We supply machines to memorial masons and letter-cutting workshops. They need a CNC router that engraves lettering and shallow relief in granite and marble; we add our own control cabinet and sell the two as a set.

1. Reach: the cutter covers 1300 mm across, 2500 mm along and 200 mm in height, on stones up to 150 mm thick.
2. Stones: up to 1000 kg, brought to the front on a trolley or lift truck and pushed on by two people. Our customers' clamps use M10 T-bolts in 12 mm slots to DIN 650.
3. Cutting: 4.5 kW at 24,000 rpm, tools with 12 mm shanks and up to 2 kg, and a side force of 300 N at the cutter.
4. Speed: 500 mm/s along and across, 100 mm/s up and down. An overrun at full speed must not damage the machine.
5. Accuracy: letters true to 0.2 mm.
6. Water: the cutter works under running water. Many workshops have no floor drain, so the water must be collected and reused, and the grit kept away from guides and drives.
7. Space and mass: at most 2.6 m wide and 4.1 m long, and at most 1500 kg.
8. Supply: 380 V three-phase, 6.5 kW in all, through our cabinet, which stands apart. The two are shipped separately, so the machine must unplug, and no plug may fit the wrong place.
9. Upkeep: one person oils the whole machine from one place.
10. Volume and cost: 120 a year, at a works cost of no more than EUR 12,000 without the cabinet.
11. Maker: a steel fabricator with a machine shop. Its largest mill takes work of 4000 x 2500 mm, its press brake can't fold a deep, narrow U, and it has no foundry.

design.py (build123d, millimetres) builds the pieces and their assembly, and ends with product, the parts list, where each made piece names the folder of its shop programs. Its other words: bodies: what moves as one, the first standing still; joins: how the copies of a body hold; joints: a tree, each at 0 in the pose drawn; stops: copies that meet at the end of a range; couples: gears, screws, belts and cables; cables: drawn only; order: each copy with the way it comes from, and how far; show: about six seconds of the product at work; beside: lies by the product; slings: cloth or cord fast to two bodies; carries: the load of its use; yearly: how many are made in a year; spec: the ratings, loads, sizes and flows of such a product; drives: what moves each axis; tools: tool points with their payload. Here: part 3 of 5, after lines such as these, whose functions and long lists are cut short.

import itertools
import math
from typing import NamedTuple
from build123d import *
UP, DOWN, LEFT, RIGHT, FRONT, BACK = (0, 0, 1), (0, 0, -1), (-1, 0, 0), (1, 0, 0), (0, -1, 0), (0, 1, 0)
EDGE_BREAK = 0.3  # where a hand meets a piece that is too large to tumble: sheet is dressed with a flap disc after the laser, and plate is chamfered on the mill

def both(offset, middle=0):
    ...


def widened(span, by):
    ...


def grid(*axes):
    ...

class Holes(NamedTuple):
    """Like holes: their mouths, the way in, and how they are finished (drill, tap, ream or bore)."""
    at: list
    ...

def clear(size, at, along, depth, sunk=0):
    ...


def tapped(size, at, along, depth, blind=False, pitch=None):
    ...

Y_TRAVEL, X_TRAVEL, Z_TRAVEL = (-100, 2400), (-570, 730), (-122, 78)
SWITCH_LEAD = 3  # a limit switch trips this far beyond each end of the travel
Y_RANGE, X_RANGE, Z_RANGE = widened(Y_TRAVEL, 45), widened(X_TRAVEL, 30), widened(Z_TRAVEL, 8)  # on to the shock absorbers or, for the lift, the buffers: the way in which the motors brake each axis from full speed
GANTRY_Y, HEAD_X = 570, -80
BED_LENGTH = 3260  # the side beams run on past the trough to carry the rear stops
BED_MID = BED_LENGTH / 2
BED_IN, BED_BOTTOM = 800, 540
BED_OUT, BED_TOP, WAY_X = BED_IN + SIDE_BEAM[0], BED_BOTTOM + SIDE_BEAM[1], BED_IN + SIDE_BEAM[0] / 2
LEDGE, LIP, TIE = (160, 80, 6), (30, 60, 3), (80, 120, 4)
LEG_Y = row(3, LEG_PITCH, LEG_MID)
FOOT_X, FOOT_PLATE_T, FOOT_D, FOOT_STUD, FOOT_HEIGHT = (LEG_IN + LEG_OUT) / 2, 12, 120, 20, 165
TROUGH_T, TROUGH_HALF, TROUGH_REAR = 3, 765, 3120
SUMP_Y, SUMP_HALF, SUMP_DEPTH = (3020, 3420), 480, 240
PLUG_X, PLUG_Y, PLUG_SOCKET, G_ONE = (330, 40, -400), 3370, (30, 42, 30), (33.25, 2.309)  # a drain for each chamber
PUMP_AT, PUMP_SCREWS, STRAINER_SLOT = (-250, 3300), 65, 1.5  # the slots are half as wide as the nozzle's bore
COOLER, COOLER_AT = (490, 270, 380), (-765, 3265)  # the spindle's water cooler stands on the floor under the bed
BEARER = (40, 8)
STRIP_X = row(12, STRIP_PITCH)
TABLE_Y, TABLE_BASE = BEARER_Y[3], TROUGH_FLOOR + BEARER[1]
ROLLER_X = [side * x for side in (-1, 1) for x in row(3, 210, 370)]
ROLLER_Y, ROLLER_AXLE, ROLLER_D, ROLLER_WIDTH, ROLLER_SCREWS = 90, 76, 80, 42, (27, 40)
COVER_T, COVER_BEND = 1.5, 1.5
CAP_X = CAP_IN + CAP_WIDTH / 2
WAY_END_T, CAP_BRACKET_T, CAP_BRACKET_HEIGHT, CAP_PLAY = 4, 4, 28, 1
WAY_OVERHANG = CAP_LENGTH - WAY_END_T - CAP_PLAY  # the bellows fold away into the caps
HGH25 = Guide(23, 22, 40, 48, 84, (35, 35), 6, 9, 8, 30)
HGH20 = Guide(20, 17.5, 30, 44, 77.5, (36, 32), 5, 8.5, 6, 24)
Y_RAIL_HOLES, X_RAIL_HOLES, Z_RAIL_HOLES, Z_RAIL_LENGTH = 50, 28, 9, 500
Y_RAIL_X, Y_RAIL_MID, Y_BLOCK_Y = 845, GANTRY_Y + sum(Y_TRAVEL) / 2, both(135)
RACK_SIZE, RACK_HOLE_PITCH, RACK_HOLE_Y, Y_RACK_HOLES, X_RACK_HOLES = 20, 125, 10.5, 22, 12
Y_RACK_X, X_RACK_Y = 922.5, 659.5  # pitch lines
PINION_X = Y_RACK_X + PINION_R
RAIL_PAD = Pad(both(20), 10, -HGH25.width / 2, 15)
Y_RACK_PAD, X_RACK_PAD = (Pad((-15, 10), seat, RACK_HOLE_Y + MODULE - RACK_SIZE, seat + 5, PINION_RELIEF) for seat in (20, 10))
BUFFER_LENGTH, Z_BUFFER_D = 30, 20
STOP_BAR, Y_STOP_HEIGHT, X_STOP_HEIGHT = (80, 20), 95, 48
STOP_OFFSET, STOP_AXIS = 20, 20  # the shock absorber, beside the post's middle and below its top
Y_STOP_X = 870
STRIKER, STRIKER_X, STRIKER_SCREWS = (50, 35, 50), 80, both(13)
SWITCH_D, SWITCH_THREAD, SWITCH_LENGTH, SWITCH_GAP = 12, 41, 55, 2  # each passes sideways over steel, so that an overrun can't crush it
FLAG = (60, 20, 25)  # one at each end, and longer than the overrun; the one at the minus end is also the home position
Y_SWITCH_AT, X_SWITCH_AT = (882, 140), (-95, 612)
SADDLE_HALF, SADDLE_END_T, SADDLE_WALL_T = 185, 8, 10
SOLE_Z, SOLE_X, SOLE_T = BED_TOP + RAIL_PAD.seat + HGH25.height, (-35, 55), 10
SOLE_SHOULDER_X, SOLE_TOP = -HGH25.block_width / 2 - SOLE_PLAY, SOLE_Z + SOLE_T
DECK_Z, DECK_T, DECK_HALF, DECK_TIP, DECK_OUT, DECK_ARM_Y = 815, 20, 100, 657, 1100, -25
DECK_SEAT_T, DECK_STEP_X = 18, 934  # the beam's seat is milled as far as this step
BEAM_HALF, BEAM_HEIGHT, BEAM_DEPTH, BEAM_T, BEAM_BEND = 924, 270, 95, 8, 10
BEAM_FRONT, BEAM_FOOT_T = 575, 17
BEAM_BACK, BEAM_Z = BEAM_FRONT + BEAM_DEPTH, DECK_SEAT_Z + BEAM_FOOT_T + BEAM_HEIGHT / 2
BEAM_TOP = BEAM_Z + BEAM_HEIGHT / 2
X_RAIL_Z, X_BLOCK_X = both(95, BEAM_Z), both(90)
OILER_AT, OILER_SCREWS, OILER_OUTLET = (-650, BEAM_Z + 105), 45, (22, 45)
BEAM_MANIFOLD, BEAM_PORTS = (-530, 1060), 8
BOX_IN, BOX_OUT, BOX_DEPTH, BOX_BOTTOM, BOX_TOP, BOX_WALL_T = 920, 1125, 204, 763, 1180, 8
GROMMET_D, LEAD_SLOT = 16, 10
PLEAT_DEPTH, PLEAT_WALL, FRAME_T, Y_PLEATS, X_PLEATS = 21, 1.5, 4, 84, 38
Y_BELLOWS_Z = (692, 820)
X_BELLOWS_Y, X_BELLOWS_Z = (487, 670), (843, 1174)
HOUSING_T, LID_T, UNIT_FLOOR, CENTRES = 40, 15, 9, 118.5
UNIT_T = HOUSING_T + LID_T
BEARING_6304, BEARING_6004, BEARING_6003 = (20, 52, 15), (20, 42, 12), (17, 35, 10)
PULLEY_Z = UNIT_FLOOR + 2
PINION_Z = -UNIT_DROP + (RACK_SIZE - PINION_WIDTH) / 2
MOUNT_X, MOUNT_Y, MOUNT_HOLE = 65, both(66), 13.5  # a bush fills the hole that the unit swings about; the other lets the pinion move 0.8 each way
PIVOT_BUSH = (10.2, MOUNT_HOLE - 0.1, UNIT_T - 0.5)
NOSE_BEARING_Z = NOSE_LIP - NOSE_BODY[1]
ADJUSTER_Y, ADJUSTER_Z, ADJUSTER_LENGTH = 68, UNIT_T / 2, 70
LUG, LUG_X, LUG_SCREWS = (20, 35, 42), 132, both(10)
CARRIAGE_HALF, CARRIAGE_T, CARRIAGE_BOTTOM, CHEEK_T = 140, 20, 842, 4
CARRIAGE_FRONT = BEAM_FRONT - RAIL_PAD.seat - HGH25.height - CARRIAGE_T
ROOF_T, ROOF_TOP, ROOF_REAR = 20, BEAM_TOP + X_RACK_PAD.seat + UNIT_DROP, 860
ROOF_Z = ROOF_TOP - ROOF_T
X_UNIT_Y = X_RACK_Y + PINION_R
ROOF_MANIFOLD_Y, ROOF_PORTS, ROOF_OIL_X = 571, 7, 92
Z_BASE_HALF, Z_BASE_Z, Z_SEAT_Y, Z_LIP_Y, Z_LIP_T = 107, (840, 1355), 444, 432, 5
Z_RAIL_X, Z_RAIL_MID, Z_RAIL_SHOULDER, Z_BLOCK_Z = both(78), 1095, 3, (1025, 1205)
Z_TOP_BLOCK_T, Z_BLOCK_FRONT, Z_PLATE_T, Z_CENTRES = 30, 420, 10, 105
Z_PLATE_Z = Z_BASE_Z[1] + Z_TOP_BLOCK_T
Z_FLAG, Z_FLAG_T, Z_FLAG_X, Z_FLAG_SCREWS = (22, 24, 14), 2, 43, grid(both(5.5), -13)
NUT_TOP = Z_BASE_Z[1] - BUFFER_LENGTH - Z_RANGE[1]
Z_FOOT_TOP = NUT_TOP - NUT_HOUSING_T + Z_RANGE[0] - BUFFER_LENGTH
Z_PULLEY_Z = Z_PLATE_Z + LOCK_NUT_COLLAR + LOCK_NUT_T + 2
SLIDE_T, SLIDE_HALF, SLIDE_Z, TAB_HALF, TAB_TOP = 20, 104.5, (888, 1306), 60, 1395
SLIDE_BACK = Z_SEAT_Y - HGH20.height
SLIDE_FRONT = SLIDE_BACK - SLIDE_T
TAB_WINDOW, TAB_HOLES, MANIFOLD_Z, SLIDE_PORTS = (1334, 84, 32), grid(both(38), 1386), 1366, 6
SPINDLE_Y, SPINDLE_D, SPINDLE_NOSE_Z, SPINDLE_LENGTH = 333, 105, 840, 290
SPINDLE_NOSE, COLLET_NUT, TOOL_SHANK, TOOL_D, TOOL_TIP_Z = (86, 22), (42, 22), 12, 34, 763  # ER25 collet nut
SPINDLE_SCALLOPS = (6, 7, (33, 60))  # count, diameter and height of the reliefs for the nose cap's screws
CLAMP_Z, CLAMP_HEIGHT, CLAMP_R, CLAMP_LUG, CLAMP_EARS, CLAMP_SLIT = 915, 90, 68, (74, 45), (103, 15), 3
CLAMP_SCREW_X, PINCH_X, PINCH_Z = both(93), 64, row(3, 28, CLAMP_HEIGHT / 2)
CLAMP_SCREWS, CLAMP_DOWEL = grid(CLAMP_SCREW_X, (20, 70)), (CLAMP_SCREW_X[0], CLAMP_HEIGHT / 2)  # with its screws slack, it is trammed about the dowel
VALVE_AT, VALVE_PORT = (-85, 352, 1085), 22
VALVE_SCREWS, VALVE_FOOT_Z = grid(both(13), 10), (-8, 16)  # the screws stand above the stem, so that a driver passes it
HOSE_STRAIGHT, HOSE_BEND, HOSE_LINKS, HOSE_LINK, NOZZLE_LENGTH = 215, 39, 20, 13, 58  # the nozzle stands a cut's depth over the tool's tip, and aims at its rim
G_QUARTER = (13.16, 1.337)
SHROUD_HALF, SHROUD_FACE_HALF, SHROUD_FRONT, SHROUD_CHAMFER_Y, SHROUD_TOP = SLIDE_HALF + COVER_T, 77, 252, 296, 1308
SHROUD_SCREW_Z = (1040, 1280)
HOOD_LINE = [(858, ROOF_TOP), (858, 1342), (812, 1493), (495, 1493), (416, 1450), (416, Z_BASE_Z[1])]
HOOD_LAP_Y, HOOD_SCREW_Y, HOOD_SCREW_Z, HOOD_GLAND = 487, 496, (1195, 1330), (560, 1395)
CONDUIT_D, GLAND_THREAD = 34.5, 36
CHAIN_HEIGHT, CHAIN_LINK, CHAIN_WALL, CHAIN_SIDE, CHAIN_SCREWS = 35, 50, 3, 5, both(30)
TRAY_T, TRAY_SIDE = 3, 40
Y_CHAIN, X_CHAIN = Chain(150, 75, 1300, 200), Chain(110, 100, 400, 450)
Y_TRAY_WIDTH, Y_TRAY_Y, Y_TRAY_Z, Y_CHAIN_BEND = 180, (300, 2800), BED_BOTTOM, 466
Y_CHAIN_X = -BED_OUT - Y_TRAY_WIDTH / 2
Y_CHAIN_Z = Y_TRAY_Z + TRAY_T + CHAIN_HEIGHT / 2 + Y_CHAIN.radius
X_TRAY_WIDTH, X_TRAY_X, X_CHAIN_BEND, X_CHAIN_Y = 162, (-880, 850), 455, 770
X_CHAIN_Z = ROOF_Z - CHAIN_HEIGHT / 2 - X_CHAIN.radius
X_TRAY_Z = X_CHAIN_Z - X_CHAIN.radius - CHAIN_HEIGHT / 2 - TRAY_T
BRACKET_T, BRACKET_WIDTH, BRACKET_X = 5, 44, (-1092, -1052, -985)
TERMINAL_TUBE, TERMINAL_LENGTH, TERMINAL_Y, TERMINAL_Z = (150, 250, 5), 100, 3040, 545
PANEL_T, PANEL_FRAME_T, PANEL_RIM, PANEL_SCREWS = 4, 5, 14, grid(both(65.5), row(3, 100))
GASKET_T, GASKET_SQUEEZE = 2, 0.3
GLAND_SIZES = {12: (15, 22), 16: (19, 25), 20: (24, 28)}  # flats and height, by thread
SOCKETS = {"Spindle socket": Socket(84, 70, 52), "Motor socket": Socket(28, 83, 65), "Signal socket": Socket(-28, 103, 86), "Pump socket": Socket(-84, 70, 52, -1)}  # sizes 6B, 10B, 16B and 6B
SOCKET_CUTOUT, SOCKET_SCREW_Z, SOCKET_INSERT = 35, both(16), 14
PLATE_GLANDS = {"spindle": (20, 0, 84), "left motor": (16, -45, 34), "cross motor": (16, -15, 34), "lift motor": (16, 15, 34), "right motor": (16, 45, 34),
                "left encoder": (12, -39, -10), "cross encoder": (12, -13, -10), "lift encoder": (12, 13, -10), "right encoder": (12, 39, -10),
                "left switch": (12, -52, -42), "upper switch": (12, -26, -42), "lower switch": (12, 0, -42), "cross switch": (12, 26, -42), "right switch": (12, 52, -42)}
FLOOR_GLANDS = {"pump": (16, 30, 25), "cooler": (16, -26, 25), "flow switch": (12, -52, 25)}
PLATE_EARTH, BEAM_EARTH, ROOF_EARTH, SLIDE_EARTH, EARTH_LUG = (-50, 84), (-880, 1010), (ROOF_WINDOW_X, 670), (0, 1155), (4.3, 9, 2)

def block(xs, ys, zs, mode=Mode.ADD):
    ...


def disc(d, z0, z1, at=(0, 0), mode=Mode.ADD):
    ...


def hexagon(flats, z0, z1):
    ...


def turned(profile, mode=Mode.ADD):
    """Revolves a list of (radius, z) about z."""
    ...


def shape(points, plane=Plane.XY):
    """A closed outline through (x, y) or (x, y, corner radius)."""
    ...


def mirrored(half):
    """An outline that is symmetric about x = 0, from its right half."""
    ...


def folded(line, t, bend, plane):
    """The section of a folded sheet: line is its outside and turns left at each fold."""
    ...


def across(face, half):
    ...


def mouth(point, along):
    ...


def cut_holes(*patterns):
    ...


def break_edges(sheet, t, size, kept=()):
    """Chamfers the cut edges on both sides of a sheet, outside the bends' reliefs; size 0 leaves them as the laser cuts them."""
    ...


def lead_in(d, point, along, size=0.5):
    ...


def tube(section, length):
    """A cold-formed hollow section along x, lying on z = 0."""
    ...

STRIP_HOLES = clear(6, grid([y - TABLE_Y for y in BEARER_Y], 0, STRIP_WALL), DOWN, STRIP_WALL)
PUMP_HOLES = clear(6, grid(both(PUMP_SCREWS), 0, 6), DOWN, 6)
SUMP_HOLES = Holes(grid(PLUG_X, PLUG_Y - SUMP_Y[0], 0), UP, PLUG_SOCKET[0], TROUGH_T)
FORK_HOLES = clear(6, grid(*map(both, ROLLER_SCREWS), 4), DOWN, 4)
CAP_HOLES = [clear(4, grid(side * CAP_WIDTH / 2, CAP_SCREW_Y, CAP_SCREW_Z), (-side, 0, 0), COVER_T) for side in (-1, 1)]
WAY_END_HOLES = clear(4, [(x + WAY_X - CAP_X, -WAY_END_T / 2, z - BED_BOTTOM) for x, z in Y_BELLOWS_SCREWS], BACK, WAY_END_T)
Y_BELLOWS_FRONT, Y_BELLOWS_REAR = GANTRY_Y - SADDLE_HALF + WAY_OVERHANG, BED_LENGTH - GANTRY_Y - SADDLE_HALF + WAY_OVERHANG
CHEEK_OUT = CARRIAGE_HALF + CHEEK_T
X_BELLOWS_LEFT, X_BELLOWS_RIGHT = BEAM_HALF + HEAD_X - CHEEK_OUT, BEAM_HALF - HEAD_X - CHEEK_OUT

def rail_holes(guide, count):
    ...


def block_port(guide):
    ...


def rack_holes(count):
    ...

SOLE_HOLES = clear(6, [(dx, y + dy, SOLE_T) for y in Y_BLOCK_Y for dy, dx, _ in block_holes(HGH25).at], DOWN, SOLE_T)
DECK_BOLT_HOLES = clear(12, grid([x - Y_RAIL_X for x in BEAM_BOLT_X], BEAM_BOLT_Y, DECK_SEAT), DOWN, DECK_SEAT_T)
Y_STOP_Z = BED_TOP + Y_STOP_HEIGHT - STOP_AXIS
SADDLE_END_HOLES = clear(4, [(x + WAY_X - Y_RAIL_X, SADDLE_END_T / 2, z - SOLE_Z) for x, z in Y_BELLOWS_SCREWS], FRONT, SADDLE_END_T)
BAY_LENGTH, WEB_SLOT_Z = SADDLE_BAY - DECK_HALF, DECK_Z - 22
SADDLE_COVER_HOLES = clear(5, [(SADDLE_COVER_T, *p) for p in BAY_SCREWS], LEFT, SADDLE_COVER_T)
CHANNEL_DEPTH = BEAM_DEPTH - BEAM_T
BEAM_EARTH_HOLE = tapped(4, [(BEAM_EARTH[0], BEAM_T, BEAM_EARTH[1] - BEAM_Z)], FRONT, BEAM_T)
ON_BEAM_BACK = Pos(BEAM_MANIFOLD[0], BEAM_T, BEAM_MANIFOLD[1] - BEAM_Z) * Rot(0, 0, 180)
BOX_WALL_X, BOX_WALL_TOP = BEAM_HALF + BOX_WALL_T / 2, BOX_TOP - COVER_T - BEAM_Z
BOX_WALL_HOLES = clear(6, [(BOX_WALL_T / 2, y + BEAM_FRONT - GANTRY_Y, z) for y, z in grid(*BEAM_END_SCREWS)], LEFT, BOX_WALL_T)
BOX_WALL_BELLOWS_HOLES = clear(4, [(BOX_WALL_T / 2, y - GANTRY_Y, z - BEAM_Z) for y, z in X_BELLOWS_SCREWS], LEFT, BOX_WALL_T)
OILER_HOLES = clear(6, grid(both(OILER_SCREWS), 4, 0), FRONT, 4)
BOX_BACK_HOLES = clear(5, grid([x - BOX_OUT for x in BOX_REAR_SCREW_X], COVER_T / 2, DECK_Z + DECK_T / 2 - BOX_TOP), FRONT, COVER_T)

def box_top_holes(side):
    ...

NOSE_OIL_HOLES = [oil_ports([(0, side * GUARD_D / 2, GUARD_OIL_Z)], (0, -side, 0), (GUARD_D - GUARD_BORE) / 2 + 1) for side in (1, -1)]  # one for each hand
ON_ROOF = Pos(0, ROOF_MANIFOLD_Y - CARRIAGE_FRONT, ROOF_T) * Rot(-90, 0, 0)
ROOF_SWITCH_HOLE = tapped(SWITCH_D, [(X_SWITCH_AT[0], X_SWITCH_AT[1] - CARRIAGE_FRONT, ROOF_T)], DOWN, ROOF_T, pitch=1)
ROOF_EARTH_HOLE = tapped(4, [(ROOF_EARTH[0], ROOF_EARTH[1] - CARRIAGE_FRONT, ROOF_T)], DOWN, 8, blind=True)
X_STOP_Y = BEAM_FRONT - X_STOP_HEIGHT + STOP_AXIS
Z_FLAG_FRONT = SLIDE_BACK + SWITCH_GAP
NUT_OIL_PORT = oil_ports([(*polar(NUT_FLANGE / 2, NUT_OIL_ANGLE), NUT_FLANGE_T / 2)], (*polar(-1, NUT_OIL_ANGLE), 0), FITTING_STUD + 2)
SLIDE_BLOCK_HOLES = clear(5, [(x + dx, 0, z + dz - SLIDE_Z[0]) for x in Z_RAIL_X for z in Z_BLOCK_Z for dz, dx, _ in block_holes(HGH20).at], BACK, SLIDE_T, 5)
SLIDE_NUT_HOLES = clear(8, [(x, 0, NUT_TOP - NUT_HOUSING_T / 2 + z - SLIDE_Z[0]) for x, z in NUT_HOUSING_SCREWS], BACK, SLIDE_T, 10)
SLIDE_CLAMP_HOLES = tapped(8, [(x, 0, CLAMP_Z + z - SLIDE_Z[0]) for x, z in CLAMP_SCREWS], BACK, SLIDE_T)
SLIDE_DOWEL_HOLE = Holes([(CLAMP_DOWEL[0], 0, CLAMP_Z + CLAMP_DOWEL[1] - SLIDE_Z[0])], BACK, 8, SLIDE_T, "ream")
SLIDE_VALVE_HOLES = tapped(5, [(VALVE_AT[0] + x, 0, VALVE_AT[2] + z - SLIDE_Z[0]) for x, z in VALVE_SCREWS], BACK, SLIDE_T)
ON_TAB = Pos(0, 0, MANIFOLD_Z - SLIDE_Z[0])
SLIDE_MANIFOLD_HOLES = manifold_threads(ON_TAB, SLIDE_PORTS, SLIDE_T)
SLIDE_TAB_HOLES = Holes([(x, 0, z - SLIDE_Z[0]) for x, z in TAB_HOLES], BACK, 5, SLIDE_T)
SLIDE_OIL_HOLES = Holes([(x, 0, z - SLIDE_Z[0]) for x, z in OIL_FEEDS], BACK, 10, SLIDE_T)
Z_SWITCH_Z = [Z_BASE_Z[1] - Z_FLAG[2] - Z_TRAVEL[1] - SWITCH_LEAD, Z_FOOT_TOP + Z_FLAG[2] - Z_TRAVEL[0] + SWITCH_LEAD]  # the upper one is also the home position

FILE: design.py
SLIDE_SWITCH_HOLES = tapped(SWITCH_D, [(Z_FLAG_X, 0, z - SLIDE_Z[0]) for z in Z_SWITCH_Z], BACK, SLIDE_T, pitch=1)
SLIDE_EARTH_HOLE = tapped(4, [(SLIDE_EARTH[0], 0, SLIDE_EARTH[1] - SLIDE_Z[0])], BACK, 8, blind=True)
SLIDE_EDGE_HOLES = [tapped(5, grid(side * SLIDE_HALF, SLIDE_T / 2, [z - SLIDE_Z[0] for z in SHROUD_SCREW_Z]), (-side, 0, 0), 9, blind=True) for side in (-1, 1)]
CLAMP_BACK, CLAMP_BORE = SLIDE_FRONT - SPINDLE_Y, SPINDLE_D + 0.04
CLAMP_HOLES = clear(8, [(x, CLAMP_BACK - CLAMP_EARS[1], z) for x, z in CLAMP_SCREWS], BACK, CLAMP_EARS[1])
CLAMP_DOWEL_HOLE = Holes([(CLAMP_DOWEL[0], CLAMP_BACK, CLAMP_DOWEL[1])], FRONT, 8, CLAMP_EARS[1], "ream")
PINCH_HOLES = clear(8, grid(PINCH_X, -CLAMP_LUG[1], PINCH_Z), BACK, CLAMP_LUG[1] - CLAMP_SLIT / 2)
PINCH_THREADS = tapped(8, grid(PINCH_X, CLAMP_SLIT / 2, PINCH_Z), BACK, 18, blind=True)
VALVE_BACK = SLIDE_FRONT - VALVE_AT[1]
VALVE_HOLES = clear(5, [(x, VALVE_BACK - 4, z) for x, z in VALVE_SCREWS], BACK, 4)
COLLET_TOP, NOSE_THREAD = -22, (32, 1.5, 10)  # ER25: M32 x 1.5
SPINDLE_PORTS = {"lead": (0, 0), "in": (-30, 12), "out": (30, 12)}


def make_slide_plate():
    """y from its front, z from its lower edge; the tab on top carries the oil manifold."""
    height = SLIDE_Z[1] - SLIDE_Z[0]
    with BuildPart() as plate:
        extrude(shape(mirrored([(SLIDE_HALF, 0), (SLIDE_HALF, height), (TAB_HALF, height, 9), (TAB_HALF, TAB_TOP - SLIDE_Z[0], 3)]), Plane.XZ), SLIDE_T, dir=BACK)
        with BuildSketch(Plane.XZ):
            with Locations((0, TAB_WINDOW[0] - SLIDE_Z[0])):
                RectangleRounded(*TAB_WINDOW[1:], 9)
        extrude(amount=-SLIDE_T, mode=Mode.SUBTRACT)
        cut_holes(SLIDE_BLOCK_HOLES, SLIDE_NUT_HOLES, SLIDE_CLAMP_HOLES, SLIDE_DOWEL_HOLE, SLIDE_VALVE_HOLES, SLIDE_MANIFOLD_HOLES, SLIDE_TAB_HOLES, SLIDE_OIL_HOLES, SLIDE_SWITCH_HOLES,
                  SLIDE_EARTH_HOLE, *SLIDE_EDGE_HOLES)
    return plate.part


def clamp_outline():
    (lug, lug_y), ear, face = CLAMP_LUG, CLAMP_EARS[0], CLAMP_BACK - CLAMP_EARS[1]
    with BuildSketch() as outline:
        Circle(CLAMP_R)
        Rectangle(2 * CLAMP_R, CLAMP_R, align=(Align.CENTER, Align.MIN), mode=Mode.SUBTRACT)
        Polygon((-CLAMP_R, 0), (0, -lug_y), (lug, -lug_y), (lug, face), (ear, face), (ear, CLAMP_BACK), (-ear, CLAMP_BACK), (-ear, face), (-CLAMP_R, face), align=None)
        for corner, radius in (((math.sqrt(CLAMP_R ** 2 - lug_y ** 2), -lug_y), 12), ((lug, -lug_y), 3), ((lug, face), 12), ((-CLAMP_R, face), 12)):
            fillet(outline.vertices().sort_by_distance((*corner, 0))[0], radius)
    return outline.sketch


def make_spindle_clamp():
    """A ring that is slit on the right, where three screws draw it shut; its ears are screwed on from the front."""
    with BuildPart() as clamp:
        extrude(clamp_outline(), CLAMP_HEIGHT, dir=UP)
        disc(CLAMP_BORE, 0, CLAMP_HEIGHT, mode=Mode.SUBTRACT)
        lead_in(CLAMP_BORE, (0, 0, CLAMP_HEIGHT), DOWN, 1)
        block((0, CLAMP_LUG[0]), both(CLAMP_SLIT / 2), (0, CLAMP_HEIGHT), Mode.SUBTRACT)
        cut_holes(CLAMP_HOLES, CLAMP_DOWEL_HOLE, PINCH_HOLES, PINCH_THREADS)
    return clamp.part


def make_spindle():
    """The water-jacketed case; z from its nose."""
    r, (nose, step) = SPINDLE_D / 2, SPINDLE_NOSE
    with BuildPart() as case:
        turned([(15.05, 0), (nose / 2 - 1, 0), (nose / 2, 1), (nose / 2, step), (r - 1, step), (r, step + 1), (r, SPINDLE_LENGTH - 2), (r - 2, SPINDLE_LENGTH), (0, SPINDLE_LENGTH),
                (0, SPINDLE_LENGTH - 30), (15.05, SPINDLE_LENGTH - 30)])
        count, d, heights = SPINDLE_SCALLOPS
        with PolarLocations(r + 1, count, 30):
            disc(d, *heights, mode=Mode.SUBTRACT)
        disc(28, SPINDLE_LENGTH, SPINDLE_LENGTH + 40, SPINDLE_PORTS["lead"])  # keyed plug
        for port in ("in", "out"):
            disc(14, SPINDLE_LENGTH, SPINDLE_LENGTH + 22, SPINDLE_PORTS[port])
    return case.part


def make_spindle_shaft():
    with BuildPart() as shaft:
        disc(30, COLLET_TOP, SPINDLE_LENGTH - 30.1)
        for side in (-1, 1):
            block((side * 13.5, side * 16), both(16), (COLLET_TOP + 4, -6), Mode.SUBTRACT)  # spanner flats
        disc(NOSE_THREAD[0], COLLET_TOP - NOSE_THREAD[2], COLLET_TOP)
        disc(TOOL_SHANK + 1, COLLET_TOP - NOSE_THREAD[2], 0, mode=Mode.SUBTRACT)
    return shaft.part


def make_collet():
    """The spring collet and the nut that draws it into the spindle's cone, as one piece"""
    d, height = COLLET_NUT
    thread_d, _, length = NOSE_THREAD
    jaws = TOOL_SHANK / 2 - 0.02  # as the nut draws them shut
    with BuildPart() as nut:
        turned([(jaws, -height), (d / 2 - 6, -height), (d / 2, 6 - height), (d / 2, 0), (thread_d / 2, 0), (thread_d / 2, -length), (jaws, -length)])
        with PolarLocations(TOOL_SHANK / 2 + 3, 6, 30):
            block(both(3.5), both(0.4), (-height, -length), Mode.SUBTRACT)  # slits between the jaws
        with PolarLocations(d / 2, 6):
            block(both(3), both(2.5), (-height, -8), Mode.SUBTRACT)
    return nut.part


def make_cutter():
    """A sintered diamond cutter with six segments."""
    with BuildPart() as cutter:
        turned([(0, 0), (TOOL_D / 2, 0, 1.5), (TOOL_D / 2, 18), (TOOL_SHANK / 2, 25), (TOOL_SHANK / 2, 70), (0, 70)])
        with PolarLocations(TOOL_D / 2, 6):
            block(both(7), both(1.5), (0, 12), Mode.SUBTRACT)
    return cutter.part


VALVE_OUTLET = tapped(G_QUARTER[0], [(0, 0, -VALVE_PORT)], UP, 10, pitch=G_QUARTER[1])
VALVE_STEM = VALVE_AT[0] + SHROUD_HALF + 5
VALVE_BORE, VALVE_BALL, VALVE_SPINDLE = 6, 12, 5


def make_valve():
    with BuildPart() as valve:
        disc(16.5, *both(VALVE_PORT))
        block(both(5), (0, VALVE_BACK), both(8))
        block(both(18.5), (VALVE_BACK - VALVE_HOLES.depth, VALVE_BACK), VALVE_FOOT_Z)
        with Locations(Rot(0, -90, 0)):
            disc(8, 0, VALVE_STEM)
            disc(VALVE_SPINDLE + 0.05, 0, VALVE_STEM, mode=Mode.SUBTRACT)
        Sphere(VALVE_BALL / 2 + 0.025, mode=Mode.SUBTRACT)
        disc(VALVE_BORE, *both(VALVE_PORT), mode=Mode.SUBTRACT)
        cut_holes(VALVE_HOLES, VALVE_OUTLET)
    return valve.part


def make_valve_lever():
    """The lever with its stem and ball; it stands open."""
    with BuildPart() as lever:
        Sphere(VALVE_BALL / 2)
        with Locations(Rot(0, -90, 0)):
            disc(VALVE_SPINDLE, 0, VALVE_STEM + 1)
        extrude(shape([(-8, 9, 7), (-5, -44, 4), (5, -44, 4), (8, 9, 7)], Plane.YZ.offset(-VALVE_STEM)), 6, dir=LEFT)
        disc(VALVE_BORE, *both(VALVE_BALL), mode=Mode.SUBTRACT)
    return lever.part


def hose_place(run):
    """The hose's line, from the valve down and round toward the tool."""
    turn = max(run - HOSE_STRAIGHT, 0) / HOSE_BEND
    return Pos(HOSE_BEND * (1 - math.cos(turn)), 0, -min(run, HOSE_STRAIGHT) - HOSE_BEND * math.sin(turn)) * Rot(0, -math.degrees(turn), 0)


def make_hose():
    link = [(3, 1.5), (4.8, 1.5), (7.5, -6), (8, -9, 4), (6, -HOSE_LINK), (3, -HOSE_LINK)]
    with BuildPart() as hose:
        turned([(3, 8), (G_QUARTER[0] / 2, 8), (G_QUARTER[0] / 2, 0), (8, 0), (8, -HOSE_LINK), (3, -HOSE_LINK)])
        for k in range(1, HOSE_LINKS):
            add(hose_place(k * HOSE_LINK) * Rot(0, 0, 90 * (k % 2)) * Solid.revolve(shape(link, Plane.XZ), 360, Axis.Z))
    return hose.part


def make_nozzle():
    with BuildPart() as nozzle:
        turned([(3, 0), (7, 0), (7, -4), (9.5, -4, 1), (9.5, -12, 1), (6.5, -13), (6.5, -32), (5, -33), (5, -35), (6, -35), (6, -45), (3, -47), (2.2, -NOZZLE_LENGTH), (1.5, -NOZZLE_LENGTH),
                (1.5, -47), (3, -44)])
    return nozzle.part


# ---------------------------------------------------------------- Spindle cover and hood

SHROUD_LINE = [(-SHROUD_HALF, SLIDE_BACK), (-SHROUD_HALF, SHROUD_CHAMFER_Y), (-SHROUD_FACE_HALF, SHROUD_FRONT), (SHROUD_FACE_HALF, SHROUD_FRONT), (SHROUD_HALF, SHROUD_CHAMFER_Y), (SHROUD_HALF, SLIDE_BACK)]
SHROUD_HOLES = [clear(5, grid(side * SHROUD_HALF, SLIDE_FRONT + SLIDE_T / 2 - SPINDLE_Y, [z - SLIDE_Z[0] for z in SHROUD_SCREW_Z]), (-side, 0, 0), COVER_T) for side in (-1, 1)]
HOOD_DATUM = (CARRIAGE_FRONT, ROOF_TOP)
HOOD_HOLES = clear(5, grid(COVER_T / 2, HOOD_SCREW_Y - CARRIAGE_FRONT, [z - ROOF_TOP for z in HOOD_SCREW_Z]), LEFT, COVER_T)
GLAND_HOLE = GLAND_THREAD + 0.5


def make_shroud(edge_break=EDGE_BREAK):
    """The spindle's cover; y from the spindle's axis. The slot on the left passes the valve's stem."""
    with BuildPart() as shroud:
        extrude(folded([(x, y - SPINDLE_Y) for x, y in SHROUD_LINE], COVER_T, COVER_BEND, Plane.XY), SHROUD_TOP - SLIDE_Z[0], dir=UP)
        with BuildSketch(Plane.YZ.offset(-SHROUD_HALF)):
            with Locations((SLIDE_BACK - SPINDLE_Y, VALVE_AT[2] - SLIDE_Z[0])):
                SlotCenterToCenter(2 * (SLIDE_BACK - VALVE_AT[1]), 12)
        extrude(amount=COVER_T, mode=Mode.SUBTRACT)
        break_edges(shroud, COVER_T, edge_break)
        cut_holes(*SHROUD_HOLES)
    return shroud.part


def make_shroud_top():
    inset, rear = COVER_T + 0.1, SLIDE_FRONT - 0.5 - SPINDLE_Y
    slant = math.atan2(SHROUD_CHAMFER_Y - SHROUD_FRONT, SHROUD_HALF - SHROUD_FACE_HALF)
    half = [(SHROUD_FACE_HALF - inset * math.tan(slant / 2), SHROUD_FRONT + inset - SPINDLE_Y, 2), (SHROUD_HALF - inset, SHROUD_CHAMFER_Y + inset * math.tan(math.pi / 4 - slant / 2) - SPINDLE_Y, 2),
            (SHROUD_HALF - inset, rear), (32, rear), (32, rear - 16, 4)]  # the notch passes the oil tubes
    with BuildPart() as top:
        extrude(shape(mirrored(half)), COVER_T, dir=DOWN)
        disc(GLAND_HOLE, -COVER_T, 0, mode=Mode.SUBTRACT)
    return top.part


def hood_line():
    return [(y - HOOD_DATUM[0], z - HOOD_DATUM[1]) for y, z in HOOD_LINE]


def make_hood_wrap():
    with BuildPart() as wrap:
        across(folded(hood_line(), COVER_T, COVER_BEND, Plane.YZ), Z_BASE_HALF)
    return wrap.part

def make_hood_side(conduit, edge_break=EDGE_BREAK):
    foot, *corners, brow = hood_line()
    lap = HOOD_LAP_Y - HOOD_DATUM[0]
    with BuildPart() as side:
        across(shape([foot, *((*p, COVER_T + COVER_BEND) for p in corners), brow, (lap, brow[1], 2), (lap, 0)], Plane.YZ), COVER_T / 2)
        break_edges(side, COVER_T, edge_break)
        cut_holes(HOOD_HOLES)
        if conduit:
            cut_holes(Holes([(COVER_T / 2, HOOD_GLAND[0] - HOOD_DATUM[0], HOOD_GLAND[1] - HOOD_DATUM[1])], LEFT, GLAND_HOLE, COVER_T))
    return side.part


GLAND_HEIGHT, GLAND_STUB, CABLE_GLAND_STUB = 30, 10, 8


def make_conduit_gland():
    with BuildPart() as gland:
        hexagon(41, 0, 7)
        turned([(0, -GLAND_STUB), (GLAND_THREAD / 2, -GLAND_STUB), (GLAND_THREAD / 2, 0), (19, 0), (19, 11), (21, 11), (21, GLAND_HEIGHT, 2), (0, GLAND_HEIGHT)])
        with PolarLocations(21, 12):
            block(both(1), both(2), (14, GLAND_HEIGHT), Mode.SUBTRACT)  # grip ribs
        disc(31, -GLAND_STUB, 8, mode=Mode.SUBTRACT)
        disc(CONDUIT_D + 0.5, 8, GLAND_HEIGHT, mode=Mode.SUBTRACT)
    return gland.part


def make_grommet():
    r = GROMMET_D / 2
    with BuildPart() as grommet:
        turned([(4.5, 2), (r + 2, 2, 1), (r + 2, 0), (r, 0), (r, -COVER_T), (r + 0.8, -COVER_T), (r - 0.5, -COVER_T - 2), (4.5, -COVER_T - 2)])
    return grommet.part


def make_cable_gland(d):
    flats, height = GLAND_SIZES[d]
    neck, cap = d / 2 + 0.5, 0.56 * flats
    with BuildPart() as gland:
        hexagon(flats, 0, 3.5)
        turned([(0, -CABLE_GLAND_STUB), (d / 2, -CABLE_GLAND_STUB), (d / 2, 0), (neck, 0), (neck, 5.5), (cap, 5.5), (cap, height, 3), (0, height)])
        disc(d / 2, -CABLE_GLAND_STUB, height, mode=Mode.SUBTRACT)
    return gland.part


# ---------------------------------------------------------------- Drag chains, trays and connectors

def chain_holes(chain):
    """In the floor of the lying end link and the roof of the travelling one; the chain's origin is the centre of its bend."""
    skin = chain.radius + CHAIN_HEIGHT / 2 - CHAIN_WALL
    return (clear(5, grid(chain.lower - CHAIN_LINK / 2, CHAIN_SCREWS, -skin), DOWN, CHAIN_WALL), clear(5, grid(chain.upper - CHAIN_LINK / 2, CHAIN_SCREWS, skin), UP, CHAIN_WALL))


def make_chain(chain, travelling):
    """A drag chain, as the run that lies in the tray and the run that travels; its links don't roll"""
    r, half, inside = chain.radius, chain.width / 2, chain.width / 2 - CHAIN_SIDE

    def band(height, lower, upper):
        out, inner = r + height / 2, r - height / 2
        with BuildSketch(Plane.XZ) as side:
            with BuildLine():
                Polyline((0, -inner), (lower, -inner), (lower, -out), (0, -out))
                ThreePointArc((0, -out), (-out, 0), (0, out))
                Polyline((0, out), (upper, out), (upper, inner), (0, inner))
                ThreePointArc((0, inner), (-inner, 0), (0, -inner))
            make_face()
        return side.sketch

    turns = round(math.pi * r / CHAIN_LINK)
    runs = [Pos(CHAIN_LINK * (k + 0.5), 0, z) for z, length in ((-r, chain.lower), (r, chain.upper)) for k in range(int(length / CHAIN_LINK) - 1)]
    links = runs + [Rot(0, -180 * (k + 0.5) / turns, 0) * Pos(0, 0, r) for k in range(turns)]
    with BuildPart() as part:
        across(band(CHAIN_HEIGHT, chain.lower, chain.upper), half)
        extrude(band(CHAIN_HEIGHT - 2 * CHAIN_WALL, chain.lower + 1, chain.upper + 1), inside, both=True, mode=Mode.SUBTRACT)
        with Locations(*links):
            Box(28, 2 * inside, CHAIN_HEIGHT + 10, mode=Mode.SUBTRACT)  # open between the cross bars
            with Locations(*grid(0, both(half), 0)):
                Box(2, 2, CHAIN_HEIGHT + 10, mode=Mode.SUBTRACT)  # seams of the side plates
        for length, way in ((chain.lower, -1), (chain.upper, 1)):
            block((length - CHAIN_LINK, length), both(inside), (way * (r - CHAIN_HEIGHT / 2), way * r), Mode.SUBTRACT)  # open end links
        cut_holes(*chain_holes(chain))
        split(bisect_by=Plane.XY.offset(CHAIN_HEIGHT / 2 - r + 0.3 * travelling), keep=Keep.TOP if travelling else Keep.BOTTOM)
    return part.solids().sort_by(SortBy.VOLUME)[-1]


Y_TRAY_HOLES = clear(5, grid(Y_CHAIN_BEND + Y_CHAIN.lower - CHAIN_LINK / 2 - Y_TRAY_Y[0], CHAIN_SCREWS, TRAY_T), DOWN, TRAY_T)
X_TRAY_HOLES = clear(5, grid(X_CHAIN_BEND - X_CHAIN.lower + CHAIN_LINK / 2 - X_TRAY_X[0], [X_CHAIN_Y - BEAM_BACK - X_TRAY_WIDTH / 2 + y for y in CHAIN_SCREWS], TRAY_T), DOWN, TRAY_T)
Y_TRAY, X_TRAY = (Y_TRAY_WIDTH, Y_TRAY_Y[1] - Y_TRAY_Y[0], Y_TRAY_HOLES), (X_TRAY_WIDTH, X_TRAY_X[1] - X_TRAY_X[0], X_TRAY_HOLES)
BRACKET_Y = Y_CHAIN_BEND + Y_CHAIN.upper - CHAIN_LINK / 2
BRACKET_DROP = DECK_Z - Y_CHAIN_Z - Y_CHAIN.radius - CHAIN_HEIGHT / 2
BRACKET_HOLES = [tapped(5, grid(-PINION_X - LUG_X - BRACKET_X[0], [GANTRY_Y + ADJUSTER_Y + y - BRACKET_Y for y in LUG_SCREWS], 0), DOWN, BRACKET_T),
                 tapped(5, grid([Y_CHAIN_X + x - BRACKET_X[0] for x in CHAIN_SCREWS], 0, -BRACKET_DROP), UP, BRACKET_T)]
PLATE_GLAND_HOLES = {name: tapped(d, [(x, -PANEL_T, z)], BACK, PANEL_T, pitch=1.5) for name, (d, x, z) in PLATE_GLANDS.items()}
FLOOR_GLAND_HOLES = {name: tapped(d, [(y - TERMINAL_LENGTH / 2, -x, 0)], UP, TERMINAL_TUBE[2], pitch=1.5) for name, (d, x, y) in FLOOR_GLANDS.items()}
PLATE_EARTH_HOLE = tapped(4, [(PLATE_EARTH[0], -PANEL_T, PLATE_EARTH[1])], BACK, PANEL_T)
PANEL_FRAME_HOLES = tapped(5, [(x, PANEL_FRAME_T, z) for x, z in PANEL_SCREWS], FRONT, PANEL_FRAME_T)
GASKET_HOLES, PANEL_HOLES = (clear(5, [(x, t, z) for x, z in PANEL_SCREWS], FRONT, t) for t in (GASKET_T, PANEL_T))
PANEL_SOCKET_HOLES = tapped(4, [(x, PANEL_T, socket.z + z) for socket in SOCKETS.values() for x, z in grid(both(socket.screws / 2), SOCKET_SCREW_Z)], FRONT, PANEL_T)


def socket_holes(socket):
    return clear(4, grid(both(socket.screws / 2), 5, SOCKET_SCREW_Z), FRONT, 5)


def make_tray(width, length, holes, edge_break=EDGE_BREAK):
    half = width / 2
    with BuildPart() as tray:
        extrude(folded([(-half, TRAY_SIDE), (-half, 0), (half, 0), (half, TRAY_SIDE)], TRAY_T, TRAY_T, Plane.YZ), length, dir=RIGHT)
        break_edges(tray, TRAY_T, edge_break)
        cut_holes(holes)
    return tray.part


def make_chain_bracket():
    _, top, bottom = (x - BRACKET_X[0] for x in BRACKET_X)
    with BuildPart() as bracket:
        across(folded([(top, 0), (0, 0), (0, -BRACKET_DROP), (bottom, -BRACKET_DROP)], BRACKET_T, BRACKET_T, Plane.XZ), BRACKET_WIDTH / 2)
        cut_holes(*BRACKET_HOLES)
    return bracket.part


def make_terminal_box():
    with BuildPart() as box:
        tube(TERMINAL_TUBE, TERMINAL_LENGTH)
        cut_holes(*FLOOR_GLAND_HOLES.values())
    return box.part


def terminal_plate(y0, y1, window=False):
    """A plate that reaches to the middle of the tube's wall."""
    width, height, wall = TERMINAL_TUBE
    with BuildSketch(Plane.XZ.offset(-y0)) as outline:
        RectangleRounded(width - wall, height - wall, 1.5 * wall)
        if window:
            RectangleRounded(width - wall - 2 * PANEL_RIM, height - wall - 2 * PANEL_RIM, wall, mode=Mode.SUBTRACT)
    extrude(outline.sketch, y1 - y0, dir=BACK)


def make_gland_plate():
    with BuildPart() as plate:
        terminal_plate(-PANEL_T, 0)
        cut_holes(*PLATE_GLAND_HOLES.values(), PLATE_EARTH_HOLE)
    return plate.part


def make_panel_frame():
    with BuildPart() as frame:
        terminal_plate(0, PANEL_FRAME_T, window=True)
        cut_holes(PANEL_FRAME_HOLES)
    return frame.part


def make_panel_gasket():
    with BuildPart() as gasket:
        terminal_plate(0, GASKET_T, window=True)
        cut_holes(GASKET_HOLES)
    return gasket.part


def make_connector_panel():
    with BuildPart() as panel:
        terminal_plate(0, PANEL_T)
        with BuildSketch(Plane.XZ):
            for socket in SOCKETS.values():
                with Locations((0, socket.z)):
                    RectangleRounded(socket.cutout, SOCKET_CUTOUT, 2)
        extrude(amount=-PANEL_T, mode=Mode.SUBTRACT)
        cut_holes(PANEL_HOLES, PANEL_SOCKET_HOLES)
    return panel.part


def make_socket(socket):
    """Keyed; its mouth faces +y."""
    holes, half = socket_holes(socket), socket.screws / 2
    with BuildPart() as housing:
        block(both(half + 5.5), (0, holes.depth), both(22))
        block(both(half - 5.5), (0, 29), both(21))
        block(both(half - 9.5), (12, 29), both(17), Mode.SUBTRACT)
        block(both(3, socket.key * (half - 12.5)), (12, 29), (11, 17))  # key
        block(both(half - 12.5), (-SOCKET_INSERT, 0), both(16))  # insert
        cut_holes(holes)
    return housing.part


# ---------------------------------------------------------------- Standard parts

def shank(d, length):
    tip = min(0.12 * d, 0.6)
    return [(0, -length), (d / 2 - tip, -length), (d / 2, tip - length), (d / 2, 0)]


def hex_socket(flats, top, depth):
    with BuildSketch(Plane.XY.offset(top)) as socket:
        RegularPolygon(flats / 2, 6, major_radius=False)
    extrude(socket.sketch, -depth, mode=Mode.SUBTRACT)


def make_cap_screw(d, length):
    head, key = {4: (7, 3), 5: (8.5, 4), 6: (10, 5), 8: (13, 6), 10: (16, 8)}[d]
    with BuildPart() as screw:
        turned([*shank(d, length), (head / 2, 0), (head / 2, 0.9 * d), (head / 2 - 0.08 * d, d), (0, d)])
        hex_socket(key, d, 0.55 * d)
    return screw.part


def make_button_screw(d, length):
    head, key = {4: (7.6, 2.5), 5: (9.5, 3), 6: (10.5, 4)}[d]
    with BuildPart() as screw:
        turned([*shank(d, length), (head / 2, 0), (head / 2, 0.08 * d), (0.45 * head, 0.22 * d), (0.2 * head, 0.55 * d), (0, 0.55 * d)])
        hex_socket(key, 0.55 * d, 0.3 * d)
    return screw.part


def make_hex_bolt(d, length):
    flats, height = {8: (13, 5.3), 12: (18, 7.5)}[d]
    with BuildPart() as bolt:
        turned([*shank(d, length), (0, 0)])
        hexagon(flats, 0, height)
    return bolt.part


def make_set_screw(d, length):
    with BuildPart() as screw:
        turned([*shank(d, length), (0, 0)])
        hex_socket(d / 2, 0, 0.4 * length)
    return screw.part


def make_nut(d, flats, height):
    with BuildPart() as nut:
        hexagon(flats, 0, height)
        disc(d, 0, height, mode=Mode.SUBTRACT)
    return nut.part


def make_dowel(d, length):
    with BuildPart() as pin:
        disc(d, 0, length)
        chamfer(pin.edges().filter_by(GeomType.CIRCLE), d / 10)
    return pin.part


# ---------------------------------------------------------------- Places

ALONG_Y, HALF_TURN, FLIP = Rot(0, 0, 90), Rot(0, 0, 180), Rot(0, 180, 0)
SIDES = (1, -1)  # right, then left


def facing(point, way):
    """A place whose +z points that way."""
    return Location(Plane(origin=point, z_dir=way))


def seats(places, *patterns, lift=0):
    """Where the screws of these holes bear, on each of the places."""
    return [place * mouth(Vector(p) + Vector(h.along) * (h.sunk - lift), h.along) for place in (places if isinstance(places, list) else [places]) for h in patterns for p in h.at]


def with_twins(places, about=Plane.YZ):
    """These screws, and their mirror images."""
    image = lambda v: v - about.z_dir * 2 * v.dot(about.z_dir)
    return places + [facing(about.origin + image(p.position - about.origin), image(p.z_axis.direction)) for p in places]


def flag_places(switch, travel):
    return [switch + reach for reach in widened(travel, SWITCH_LEAD + FLAG[0] / 2)]


ACROSS_BED, ACROSS_GANTRY = Plane.XZ.offset(-BED_MID), Plane.XZ.offset(-GANTRY_Y)
HANDS = [Pos(), HALF_TURN]  # turns what is on the right to the left

LEDGE_AT = Pos(0, LEDGE[0] / 2, BED_BOTTOM)
LEGS = [Pos(0, y, 0) * hand for y in LEG_Y for hand in HANDS]
FEET = [leg * Pos(FOOT_X, 0, 0) for leg in LEGS]
SUMP_AT = Pos(0, SUMP_Y[0], BED_BOTTOM - SUMP_DEPTH)
PUMP_PLACE = Pos(*PUMP_AT, BED_BOTTOM - SUMP_DEPTH + TROUGH_T + BEARER[1])
DRAINS, COOLER_PLACE = [SUMP_AT * Pos(*p) * Pos(0, 0, -PLUG_SOCKET[2]) for p in SUMP_HOLES.at], Pos(*COOLER_AT, 0)
STRIPS = [Pos(x, TABLE_Y, TABLE_BASE) * ALONG_Y for x in STRIP_X]
FORKS = [Pos(x, ROLLER_Y, BED_BOTTOM + LEDGE[1]) for x in ROLLER_X]
CAPS = [Pos(side * CAP_X, y, BED_BOTTOM) * hand for y, hand in zip((0, BED_LENGTH), HANDS) for side in SIDES]
WAY_ENDS = [Pos(side * CAP_X, y, BED_BOTTOM) * hand for y in both(BED_MID + WAY_OVERHANG + WAY_END_T / 2, BED_MID) for side, hand in zip(SIDES, HANDS)]
Y_RAIL_Z = BED_TOP + RAIL_PAD.seat
Y_RAILS = [Pos(side * Y_RAIL_X, Y_RAIL_MID, Y_RAIL_Z) * ALONG_Y for side in SIDES]
Y_RACKS = [Pos(side * Y_RACK_X, Y_RAIL_MID, BED_TOP + Y_RACK_PAD.seat) * hand * ALONG_Y for side, hand in zip(SIDES, HANDS)]
Y_STOP_Y = [GANTRY_Y + reach + way * (SADDLE_HALF + BUFFER_LENGTH) for way, reach in zip((-1, 1), Y_RANGE)]  # the faces that the shock absorbers stand on
Y_STOPS = [Pos(side * Y_STOP_X, y + way * STOP_BAR[1] / 2, BED_TOP) * hand for way, y in zip((-1, 1), Y_STOP_Y) for side, hand in zip(SIDES, HANDS)]
Y_ABSORBERS = [facing((side * (Y_STOP_X - STOP_OFFSET), y, Y_STOP_Z), way) for y, way in zip(Y_STOP_Y, (BACK, FRONT)) for side in SIDES]
FLAGS = [*(Pos(side * Y_SWITCH_AT[0], y, BED_TOP) * ALONG_Y for side in SIDES for y in flag_places(GANTRY_Y - Y_SWITCH_AT[1], Y_TRAVEL)),
         *(Pos(x, X_SWITCH_AT[1], BEAM_TOP) for x in flag_places(HEAD_X + X_SWITCH_AT[0], X_TRAVEL))]
Y_TRAY_AT, Y_CHAIN_AT = Pos(Y_CHAIN_X, Y_TRAY_Y[0], Y_TRAY_Z) * ALONG_Y, Pos(Y_CHAIN_X, Y_CHAIN_BEND, Y_CHAIN_Z) * ALONG_Y
GLAND_PLATE_AT = Pos(-BED_OUT - TERMINAL_TUBE[0] / 2, TERMINAL_Y, TERMINAL_Z)
TERMINAL_AT, PANEL_FRAME_AT = GLAND_PLATE_AT * Pos(0, TERMINAL_LENGTH / 2, -TERMINAL_TUBE[1] / 2) * ALONG_Y, GLAND_PLATE_AT * Pos(0, TERMINAL_LENGTH, 0)
GASKET_AT = PANEL_FRAME_AT * Pos(0, PANEL_FRAME_T, 0)
PANEL_AT = GASKET_AT * Pos(0, GASKET_T - GASKET_SQUEEZE, 0)
SOCKET_AT = {name: PANEL_AT * Pos(0, PANEL_T, socket.z) for name, socket in SOCKETS.items()}
CABLE_GLANDS = {name: (holes.d, seats(place, holes)[0]) for place, some in ((GLAND_PLATE_AT, PLATE_GLAND_HOLES), (TERMINAL_AT, FLOOR_GLAND_HOLES)) for name, holes in some.items()}
GLANDS_BY_SIZE = {size: [seat for d, seat in CABLE_GLANDS.values() if d == size] for size in GLAND_SIZES}

SADDLES = [Pos(0, GANTRY_Y, 0) * hand for hand in HANDS]
SOLES = [saddle * Pos(Y_RAIL_X, 0, SOLE_Z) for saddle in SADDLES]
DECKS = [Pos(side * Y_RAIL_X, GANTRY_Y, DECK_Z + DECK_T / 2) for side in SIDES]
BAYS = [saddle * Pos(BED_OUT, y, DECK_Z) for saddle in SADDLES for y in both(DECK_HALF + BAY_LENGTH / 2)]
SADDLE_END_Y = both(SADDLE_HALF - SADDLE_END_T / 2)
BEAM_AT = Pos(0, BEAM_FRONT, BEAM_Z)
X_RAIL_Y = BEAM_FRONT - RAIL_PAD.seat
ON_BEAM = Rot(90, 0, 0)  # lays what stands on z = 0 against the beam's front
X_RAILS = [Pos(0, X_RAIL_Y, z) * ON_BEAM for z in X_RAIL_Z]
X_RACK_AT = Pos(0, X_RACK_Y, BEAM_TOP + X_RACK_PAD.seat) * HALF_TURN
X_STOP_X = HEAD_X + X_RANGE[1] + STRIKER_X + STRIKER[0] / 2 + BUFFER_LENGTH
X_STOPS = [Pos(side * (X_STOP_X + STOP_BAR[1] / 2), BEAM_FRONT, BEAM_Z + STOP_OFFSET) * Location(Plane((0, 0, 0), x_dir=UP, z_dir=FRONT)) for side in SIDES]
X_ABSORBERS = [facing((side * X_STOP_X, X_STOP_Y, BEAM_Z), (-side, 0, 0)) for side in SIDES]
BOX_WALL_AT = Pos(BOX_WALL_X, GANTRY_Y, BEAM_Z)
BOXES = [Pos(side * BOX_OUT, GANTRY_Y, BOX_TOP) for side in SIDES]
BOX_BACKS = [box * Pos(0, (BOX_DEPTH - COVER_T) / 2, 0) * hand for box, hand in zip(BOXES, HANDS)]
OILER_PLACE = Pos(OILER_AT[0], BEAM_BACK, OILER_AT[1])
BEAM_BACK_AT, X_TRAY_AT = BEAM_AT * Pos(0, CHANNEL_DEPTH, 0), Pos(X_TRAY_X[0], BEAM_BACK + X_TRAY_WIDTH / 2, X_TRAY_Z)
X_CHAIN_AT = Pos(X_CHAIN_BEND, X_CHAIN_Y, X_CHAIN_Z) * HALF_TURN

CARRIAGE_AT, ROOF_AT = Pos(HEAD_X, CARRIAGE_FRONT, BEAM_Z), Pos(HEAD_X, CARRIAGE_FRONT, ROOF_Z)
CHEEK_AT = Pos(CARRIAGE_HALF + CHEEK_T / 2, 0, 0) * CARRIAGE_AT
STRIKERS = [CARRIAGE_AT * Pos(side * STRIKER_X, CARRIAGE_T, 0) for side in SIDES]
HEAD_MIDDLE = Plane.YZ.offset(HEAD_X)
SCREW_AXIS = Pos(HEAD_X, Z_SEAT_Y, 0)
Z_BASE_AT, Z_HEAD_AT, Z_FOOT_AT, Z_TOP_AT, NUT_AT = (SCREW_AXIS * Pos(0, 0, z) for z in (*Z_BASE_Z, Z_FOOT_TOP, Z_PLATE_Z, NUT_TOP))
UPRIGHT = Location(Plane((0, 0, 0), x_dir=UP, z_dir=FRONT))
Z_RAILS = [SCREW_AXIS * Pos(x, 0, Z_RAIL_MID) * UPRIGHT for x in Z_RAIL_X]
BLOCKS = {"Y": [Pos(side * Y_RAIL_X, GANTRY_Y + y, Y_RAIL_Z) * ALONG_Y * hand for side in SIDES for y, hand in zip(Y_BLOCK_Y, HANDS)],  # the oil ports of a pair face each other
          "X": [Pos(HEAD_X + x, 0, 0) * rail * hand for rail in X_RAILS for x, hand in zip(X_BLOCK_X, HANDS)],
          "Z": [SCREW_AXIS * Pos(x, 0, z) * UPRIGHT for x in Z_RAIL_X for z in Z_BLOCK_Z]}
Z_FLAGS = [Z_FOOT_AT * Pos(Z_FLAG_X, 0, 0), Z_HEAD_AT * Pos(Z_FLAG_X, 0, 0) * FLIP]
Z_MOTOR_AXIS = SCREW_AXIS * Pos(0, Z_CENTRES, 0) * HALF_TURN
SLIDE_AT, SPINDLE_AXIS = Pos(HEAD_X, SLIDE_FRONT, SLIDE_Z[0]), Pos(HEAD_X, SPINDLE_Y, 0)
CLAMP_AT, SPINDLE_AT, SHROUD_AT = (SPINDLE_AXIS * Pos(0, 0, z) for z in (CLAMP_Z, SPINDLE_NOSE_Z, SLIDE_Z[0]))
VALVE_PLACE = Pos(HEAD_X, 0, 0) * Pos(*VALVE_AT)
MANIFOLDS = [(BEAM_BACK_AT * ON_BEAM_BACK, BEAM_PORTS), (ROOF_AT * ON_ROOF, ROOF_PORTS), (SLIDE_AT * ON_TAB, SLIDE_PORTS)]
HOSE_AT = VALVE_PLACE * Pos(0, 0, -VALVE_PORT) * Rot(0, 0, -12)
NOZZLE_AT = HOSE_AT * hose_place((HOSE_LINKS - 1) * HOSE_LINK) * Pos(0, 0, -HOSE_LINK)
HOOD_AT = Pos(HEAD_X, *HOOD_DATUM)
HOOD_SIDE_X = Z_BASE_HALF + COVER_T / 2
GLANDS = [facing((HEAD_X - Z_BASE_HALF - COVER_T, *HOOD_GLAND), LEFT), SPINDLE_AXIS * Pos(0, 0, SHROUD_TOP)]

# The three reduction units (right Y, left Y, X) and the four motors (those and Z), each motor turned so that its plugs come free
UNITS = [*(saddle * Pos(PINION_X, 0, DECK_Z - UNIT_T) for saddle in SADDLES), Pos(HEAD_X, X_UNIT_Y, ROOF_TOP) * ALONG_Y]
ADJUSTER_LINES = [unit * Pos(0, y, ADJUSTER_Z) for unit, y in zip(UNITS, (ADJUSTER_Y, ADJUSTER_Y, -ADJUSTER_Y))]
PIVOTS = [unit * Pos(MOUNT_X, MOUNT_Y[k], (UNIT_T - PIVOT_BUSH[2]) / 2) for unit, k in zip(UNITS, (0, 0, 1))]  # across from the adjuster
LUGS = [line * Pos(LUG_X, 0, 0) * Rot(turn, 0, 0) for line, turn in zip(ADJUSTER_LINES, (180, 180, 0))]
ON_LINE = Rot(0, 90, 0)
MOTOR_AXES = [unit * Pos(CENTRES, 0, 0) * turn for unit, turn in zip(UNITS, (Pos(), HALF_TURN, ALONG_Y))]
MOTORS = [*(axis * Pos(0, 0, UNIT_T) for axis in MOTOR_AXES), Z_MOTOR_AXIS * Pos(0, 0, Z_PLATE_Z) * Rot(180, 0, 0)]
SMALL_PULLEYS = [*(axis * Pos(0, 0, PULLEY_Z) for axis in MOTOR_AXES), Z_MOTOR_AXIS * Pos(0, 0, Z_PULLEY_Z)]
SCREW_PULLEY = SCREW_AXIS * Pos(0, 0, Z_PULLEY_Z)
UNIT_BEARINGS, NOSE_BEARINGS = ([unit * Pos(0, 0, z) for unit in UNITS] for z in (HOUSING_T, NOSE_BEARING_Z))
NOSE_FITTINGS = [seats(unit, NOSE_OIL_HOLES[k])[0] for unit, k in zip(UNITS, (0, 1, 1))]
OIL_FITTINGS = [*seats(BLOCKS["Y"] + BLOCKS["X"], block_port(HGH25)), *NOSE_FITTINGS, *seats(NUT_AT, NUT_OIL_PORT)]
OIL_ELBOWS = [place * Location(Plane(block_port(HGH20).at[0], x_dir=UP, z_dir=RIGHT)) for place in BLOCKS["Z"]]
THRUST_BEARINGS = [Z_TOP_AT * Pos(0, 0, -k * BEARING_6003[2]) for k in (2, 1)]
FOOT_BEARING = Z_FOOT_AT * Pos(0, 0, -1 - BEARING_6003[2])
SWITCH_SEATS = [*(Pos(side * Y_SWITCH_AT[0], GANTRY_Y - Y_SWITCH_AT[1], SOLE_TOP) for side in SIDES), *seats(ROOF_AT, ROOF_SWITCH_HOLE), *seats(SLIDE_AT, SLIDE_SWITCH_HOLES)]
TO_TARGETS = [SOLE_TOP - BED_TOP - FLAG[2]] * 2 + [ROOF_TOP - BEAM_TOP - FLAG[2]] + [Z_FLAG_FRONT - SLIDE_FRONT] * 2
SWITCHES = [seat * Pos(0, 0, SWITCH_GAP - far) for seat, far in zip(SWITCH_SEATS, TO_TARGETS)]
EARTH_POINTS = [*seats(GLAND_PLATE_AT, PLATE_EARTH_HOLE), *seats(BEAM_BACK_AT, BEAM_EARTH_HOLE), *seats(ROOF_AT, ROOF_EARTH_HOLE), *seats(SLIDE_AT, SLIDE_EARTH_HOLE)]
TRAY_NUTS = [seat * Pos(0, 0, -TRAY_T) * FLIP for seat in seats(Y_TRAY_AT, Y_TRAY_HOLES) + seats(X_TRAY_AT, X_TRAY_HOLES)]
WASHER_M6, WASHER_M10, WASHER_M12 = (6.4, 18, 1.6), (10.5, 20, 2), (13, 24, 2.5)
UNIT_BOLTS = [*seats(UNITS[:2], clear(10, grid(MOUNT_X, MOUNT_Y, 0), UP, UNIT_T), lift=WASHER_M10[2]), *seats(UNITS[2], clear(10, grid(MOUNT_X, MOUNT_Y, UNIT_T), DOWN, UNIT_T), lift=WASHER_M10[2])]
BEAM_BOLTS = with_twins(seats(DECKS[0], clear(12, [(x, y, -DECK_T / 2) for x, y, _ in DECK_BOLT_HOLES.at], UP, DECK_SEAT_T), lift=WASHER_M12[2]))
PINION_SCREWS = [unit * facing((0, 0, PINION_Z - WASHER_M6[2]), DOWN) for unit in UNITS]
Y_BELLOWS = [(Pos(side * WAY_X, y, Y_BELLOWS_Z[0]) * ALONG_Y, length) for y, length in ((-WAY_OVERHANG, Y_BELLOWS_FRONT), (GANTRY_Y + SADDLE_HALF, Y_BELLOWS_REAR)) for side in SIDES]
X_BELLOWS = [(Pos(x, X_BELLOWS_Y[0], X_BELLOWS_Z[0]), length) for x, length in ((-BEAM_HALF, X_BELLOWS_LEFT), (HEAD_X + CHEEK_OUT, X_BELLOWS_RIGHT))]


def frames(bellows):
    return [place * Pos(x, 0, 0) for place, length in bellows for x in (0, length - FRAME_T)]


def lug_screws(lug, plate):
    return [lug * facing((0, y, -ADJUSTER_Z - plate), DOWN) for y in LUG_SCREWS]


# Screws, by what they hold: their standard and size, and their places. Those on gantry, carriage and slide go in with medium thread locker
SCREWS = {
    "Y rail screw": ("ISO4762", 6, 20, seats(Y_RAILS, rail_holes(HGH25, Y_RAIL_HOLES))),
    "Y rack screw": ("ISO4762", 6, 30, seats(Y_RACKS, rack_holes(Y_RACK_HOLES))),
    "Table screw": ("ISO7380", 6, 10, seats(STRIPS, STRIP_HOLES)),
    "Roller screw": ("ISO7380", 6, 10, seats(FORKS, FORK_HOLES)),
    "Pump screw": ("ISO7380", 6, 12, seats(PUMP_PLACE, PUMP_HOLES)),
    "Cap screw": ("ISO7380", 4, 6, seats(CAPS, *CAP_HOLES)),
    "Way end screw": ("ISO7380", 4, 8, with_twins(with_twins(seats(WAY_ENDS[0], WAY_END_HOLES)), ACROSS_BED)),
    "Socket screw": ("ISO4762", 4, 10, [seat for name, socket in SOCKETS.items() for seat in seats(SOCKET_AT[name], socket_holes(socket))]),
    "Panel screw": ("ISO7380", 5, 12, seats(PANEL_AT, PANEL_HOLES)),
    "Y tray screw": ("ISO7380", 5, 12, seats(Y_CHAIN_AT, chain_holes(Y_CHAIN)[0])),
    "Y block screw": ("ISO4762", 6, 16, seats(SOLES, SOLE_HOLES)),

    "Saddle bellows screw": ("ISO7380", 4, 12, with_twins(with_twins(seats(SOLES[0] * Pos(0, SADDLE_END_Y[0], 0), SADDLE_END_HOLES)), ACROSS_GANTRY)),
    "Saddle cover screw": ("ISO7380", 5, 8, seats(BAYS, SADDLE_COVER_HOLES)),
    "Beam bolt": ("ISO4017", 12, 35, BEAM_BOLTS),
    "X rail screw": ("ISO4762", 6, 20, seats(X_RAILS, rail_holes(HGH25, X_RAIL_HOLES))),
    "X rack screw": ("ISO4762", 6, 20, seats(X_RACK_AT, rack_holes(X_RACK_HOLES))),
    "Box wall screw": ("ISO4762", 6, 16, with_twins(seats(BOX_WALL_AT, BOX_WALL_HOLES))),
    "Box bellows screw": ("ISO7380", 4, 12, with_twins(seats(BOX_WALL_AT, BOX_WALL_BELLOWS_HOLES))),
    "Box top screw": ("ISO7380", 4, 8, with_twins(seats(BOXES[0], box_top_holes(1)))),
    "Box rear screw": ("ISO7380", 5, 8, with_twins(seats(BOX_BACKS[0], BOX_BACK_HOLES))),
    "Oiler screw": ("ISO7380", 6, 12, seats(OILER_PLACE, OILER_HOLES)),
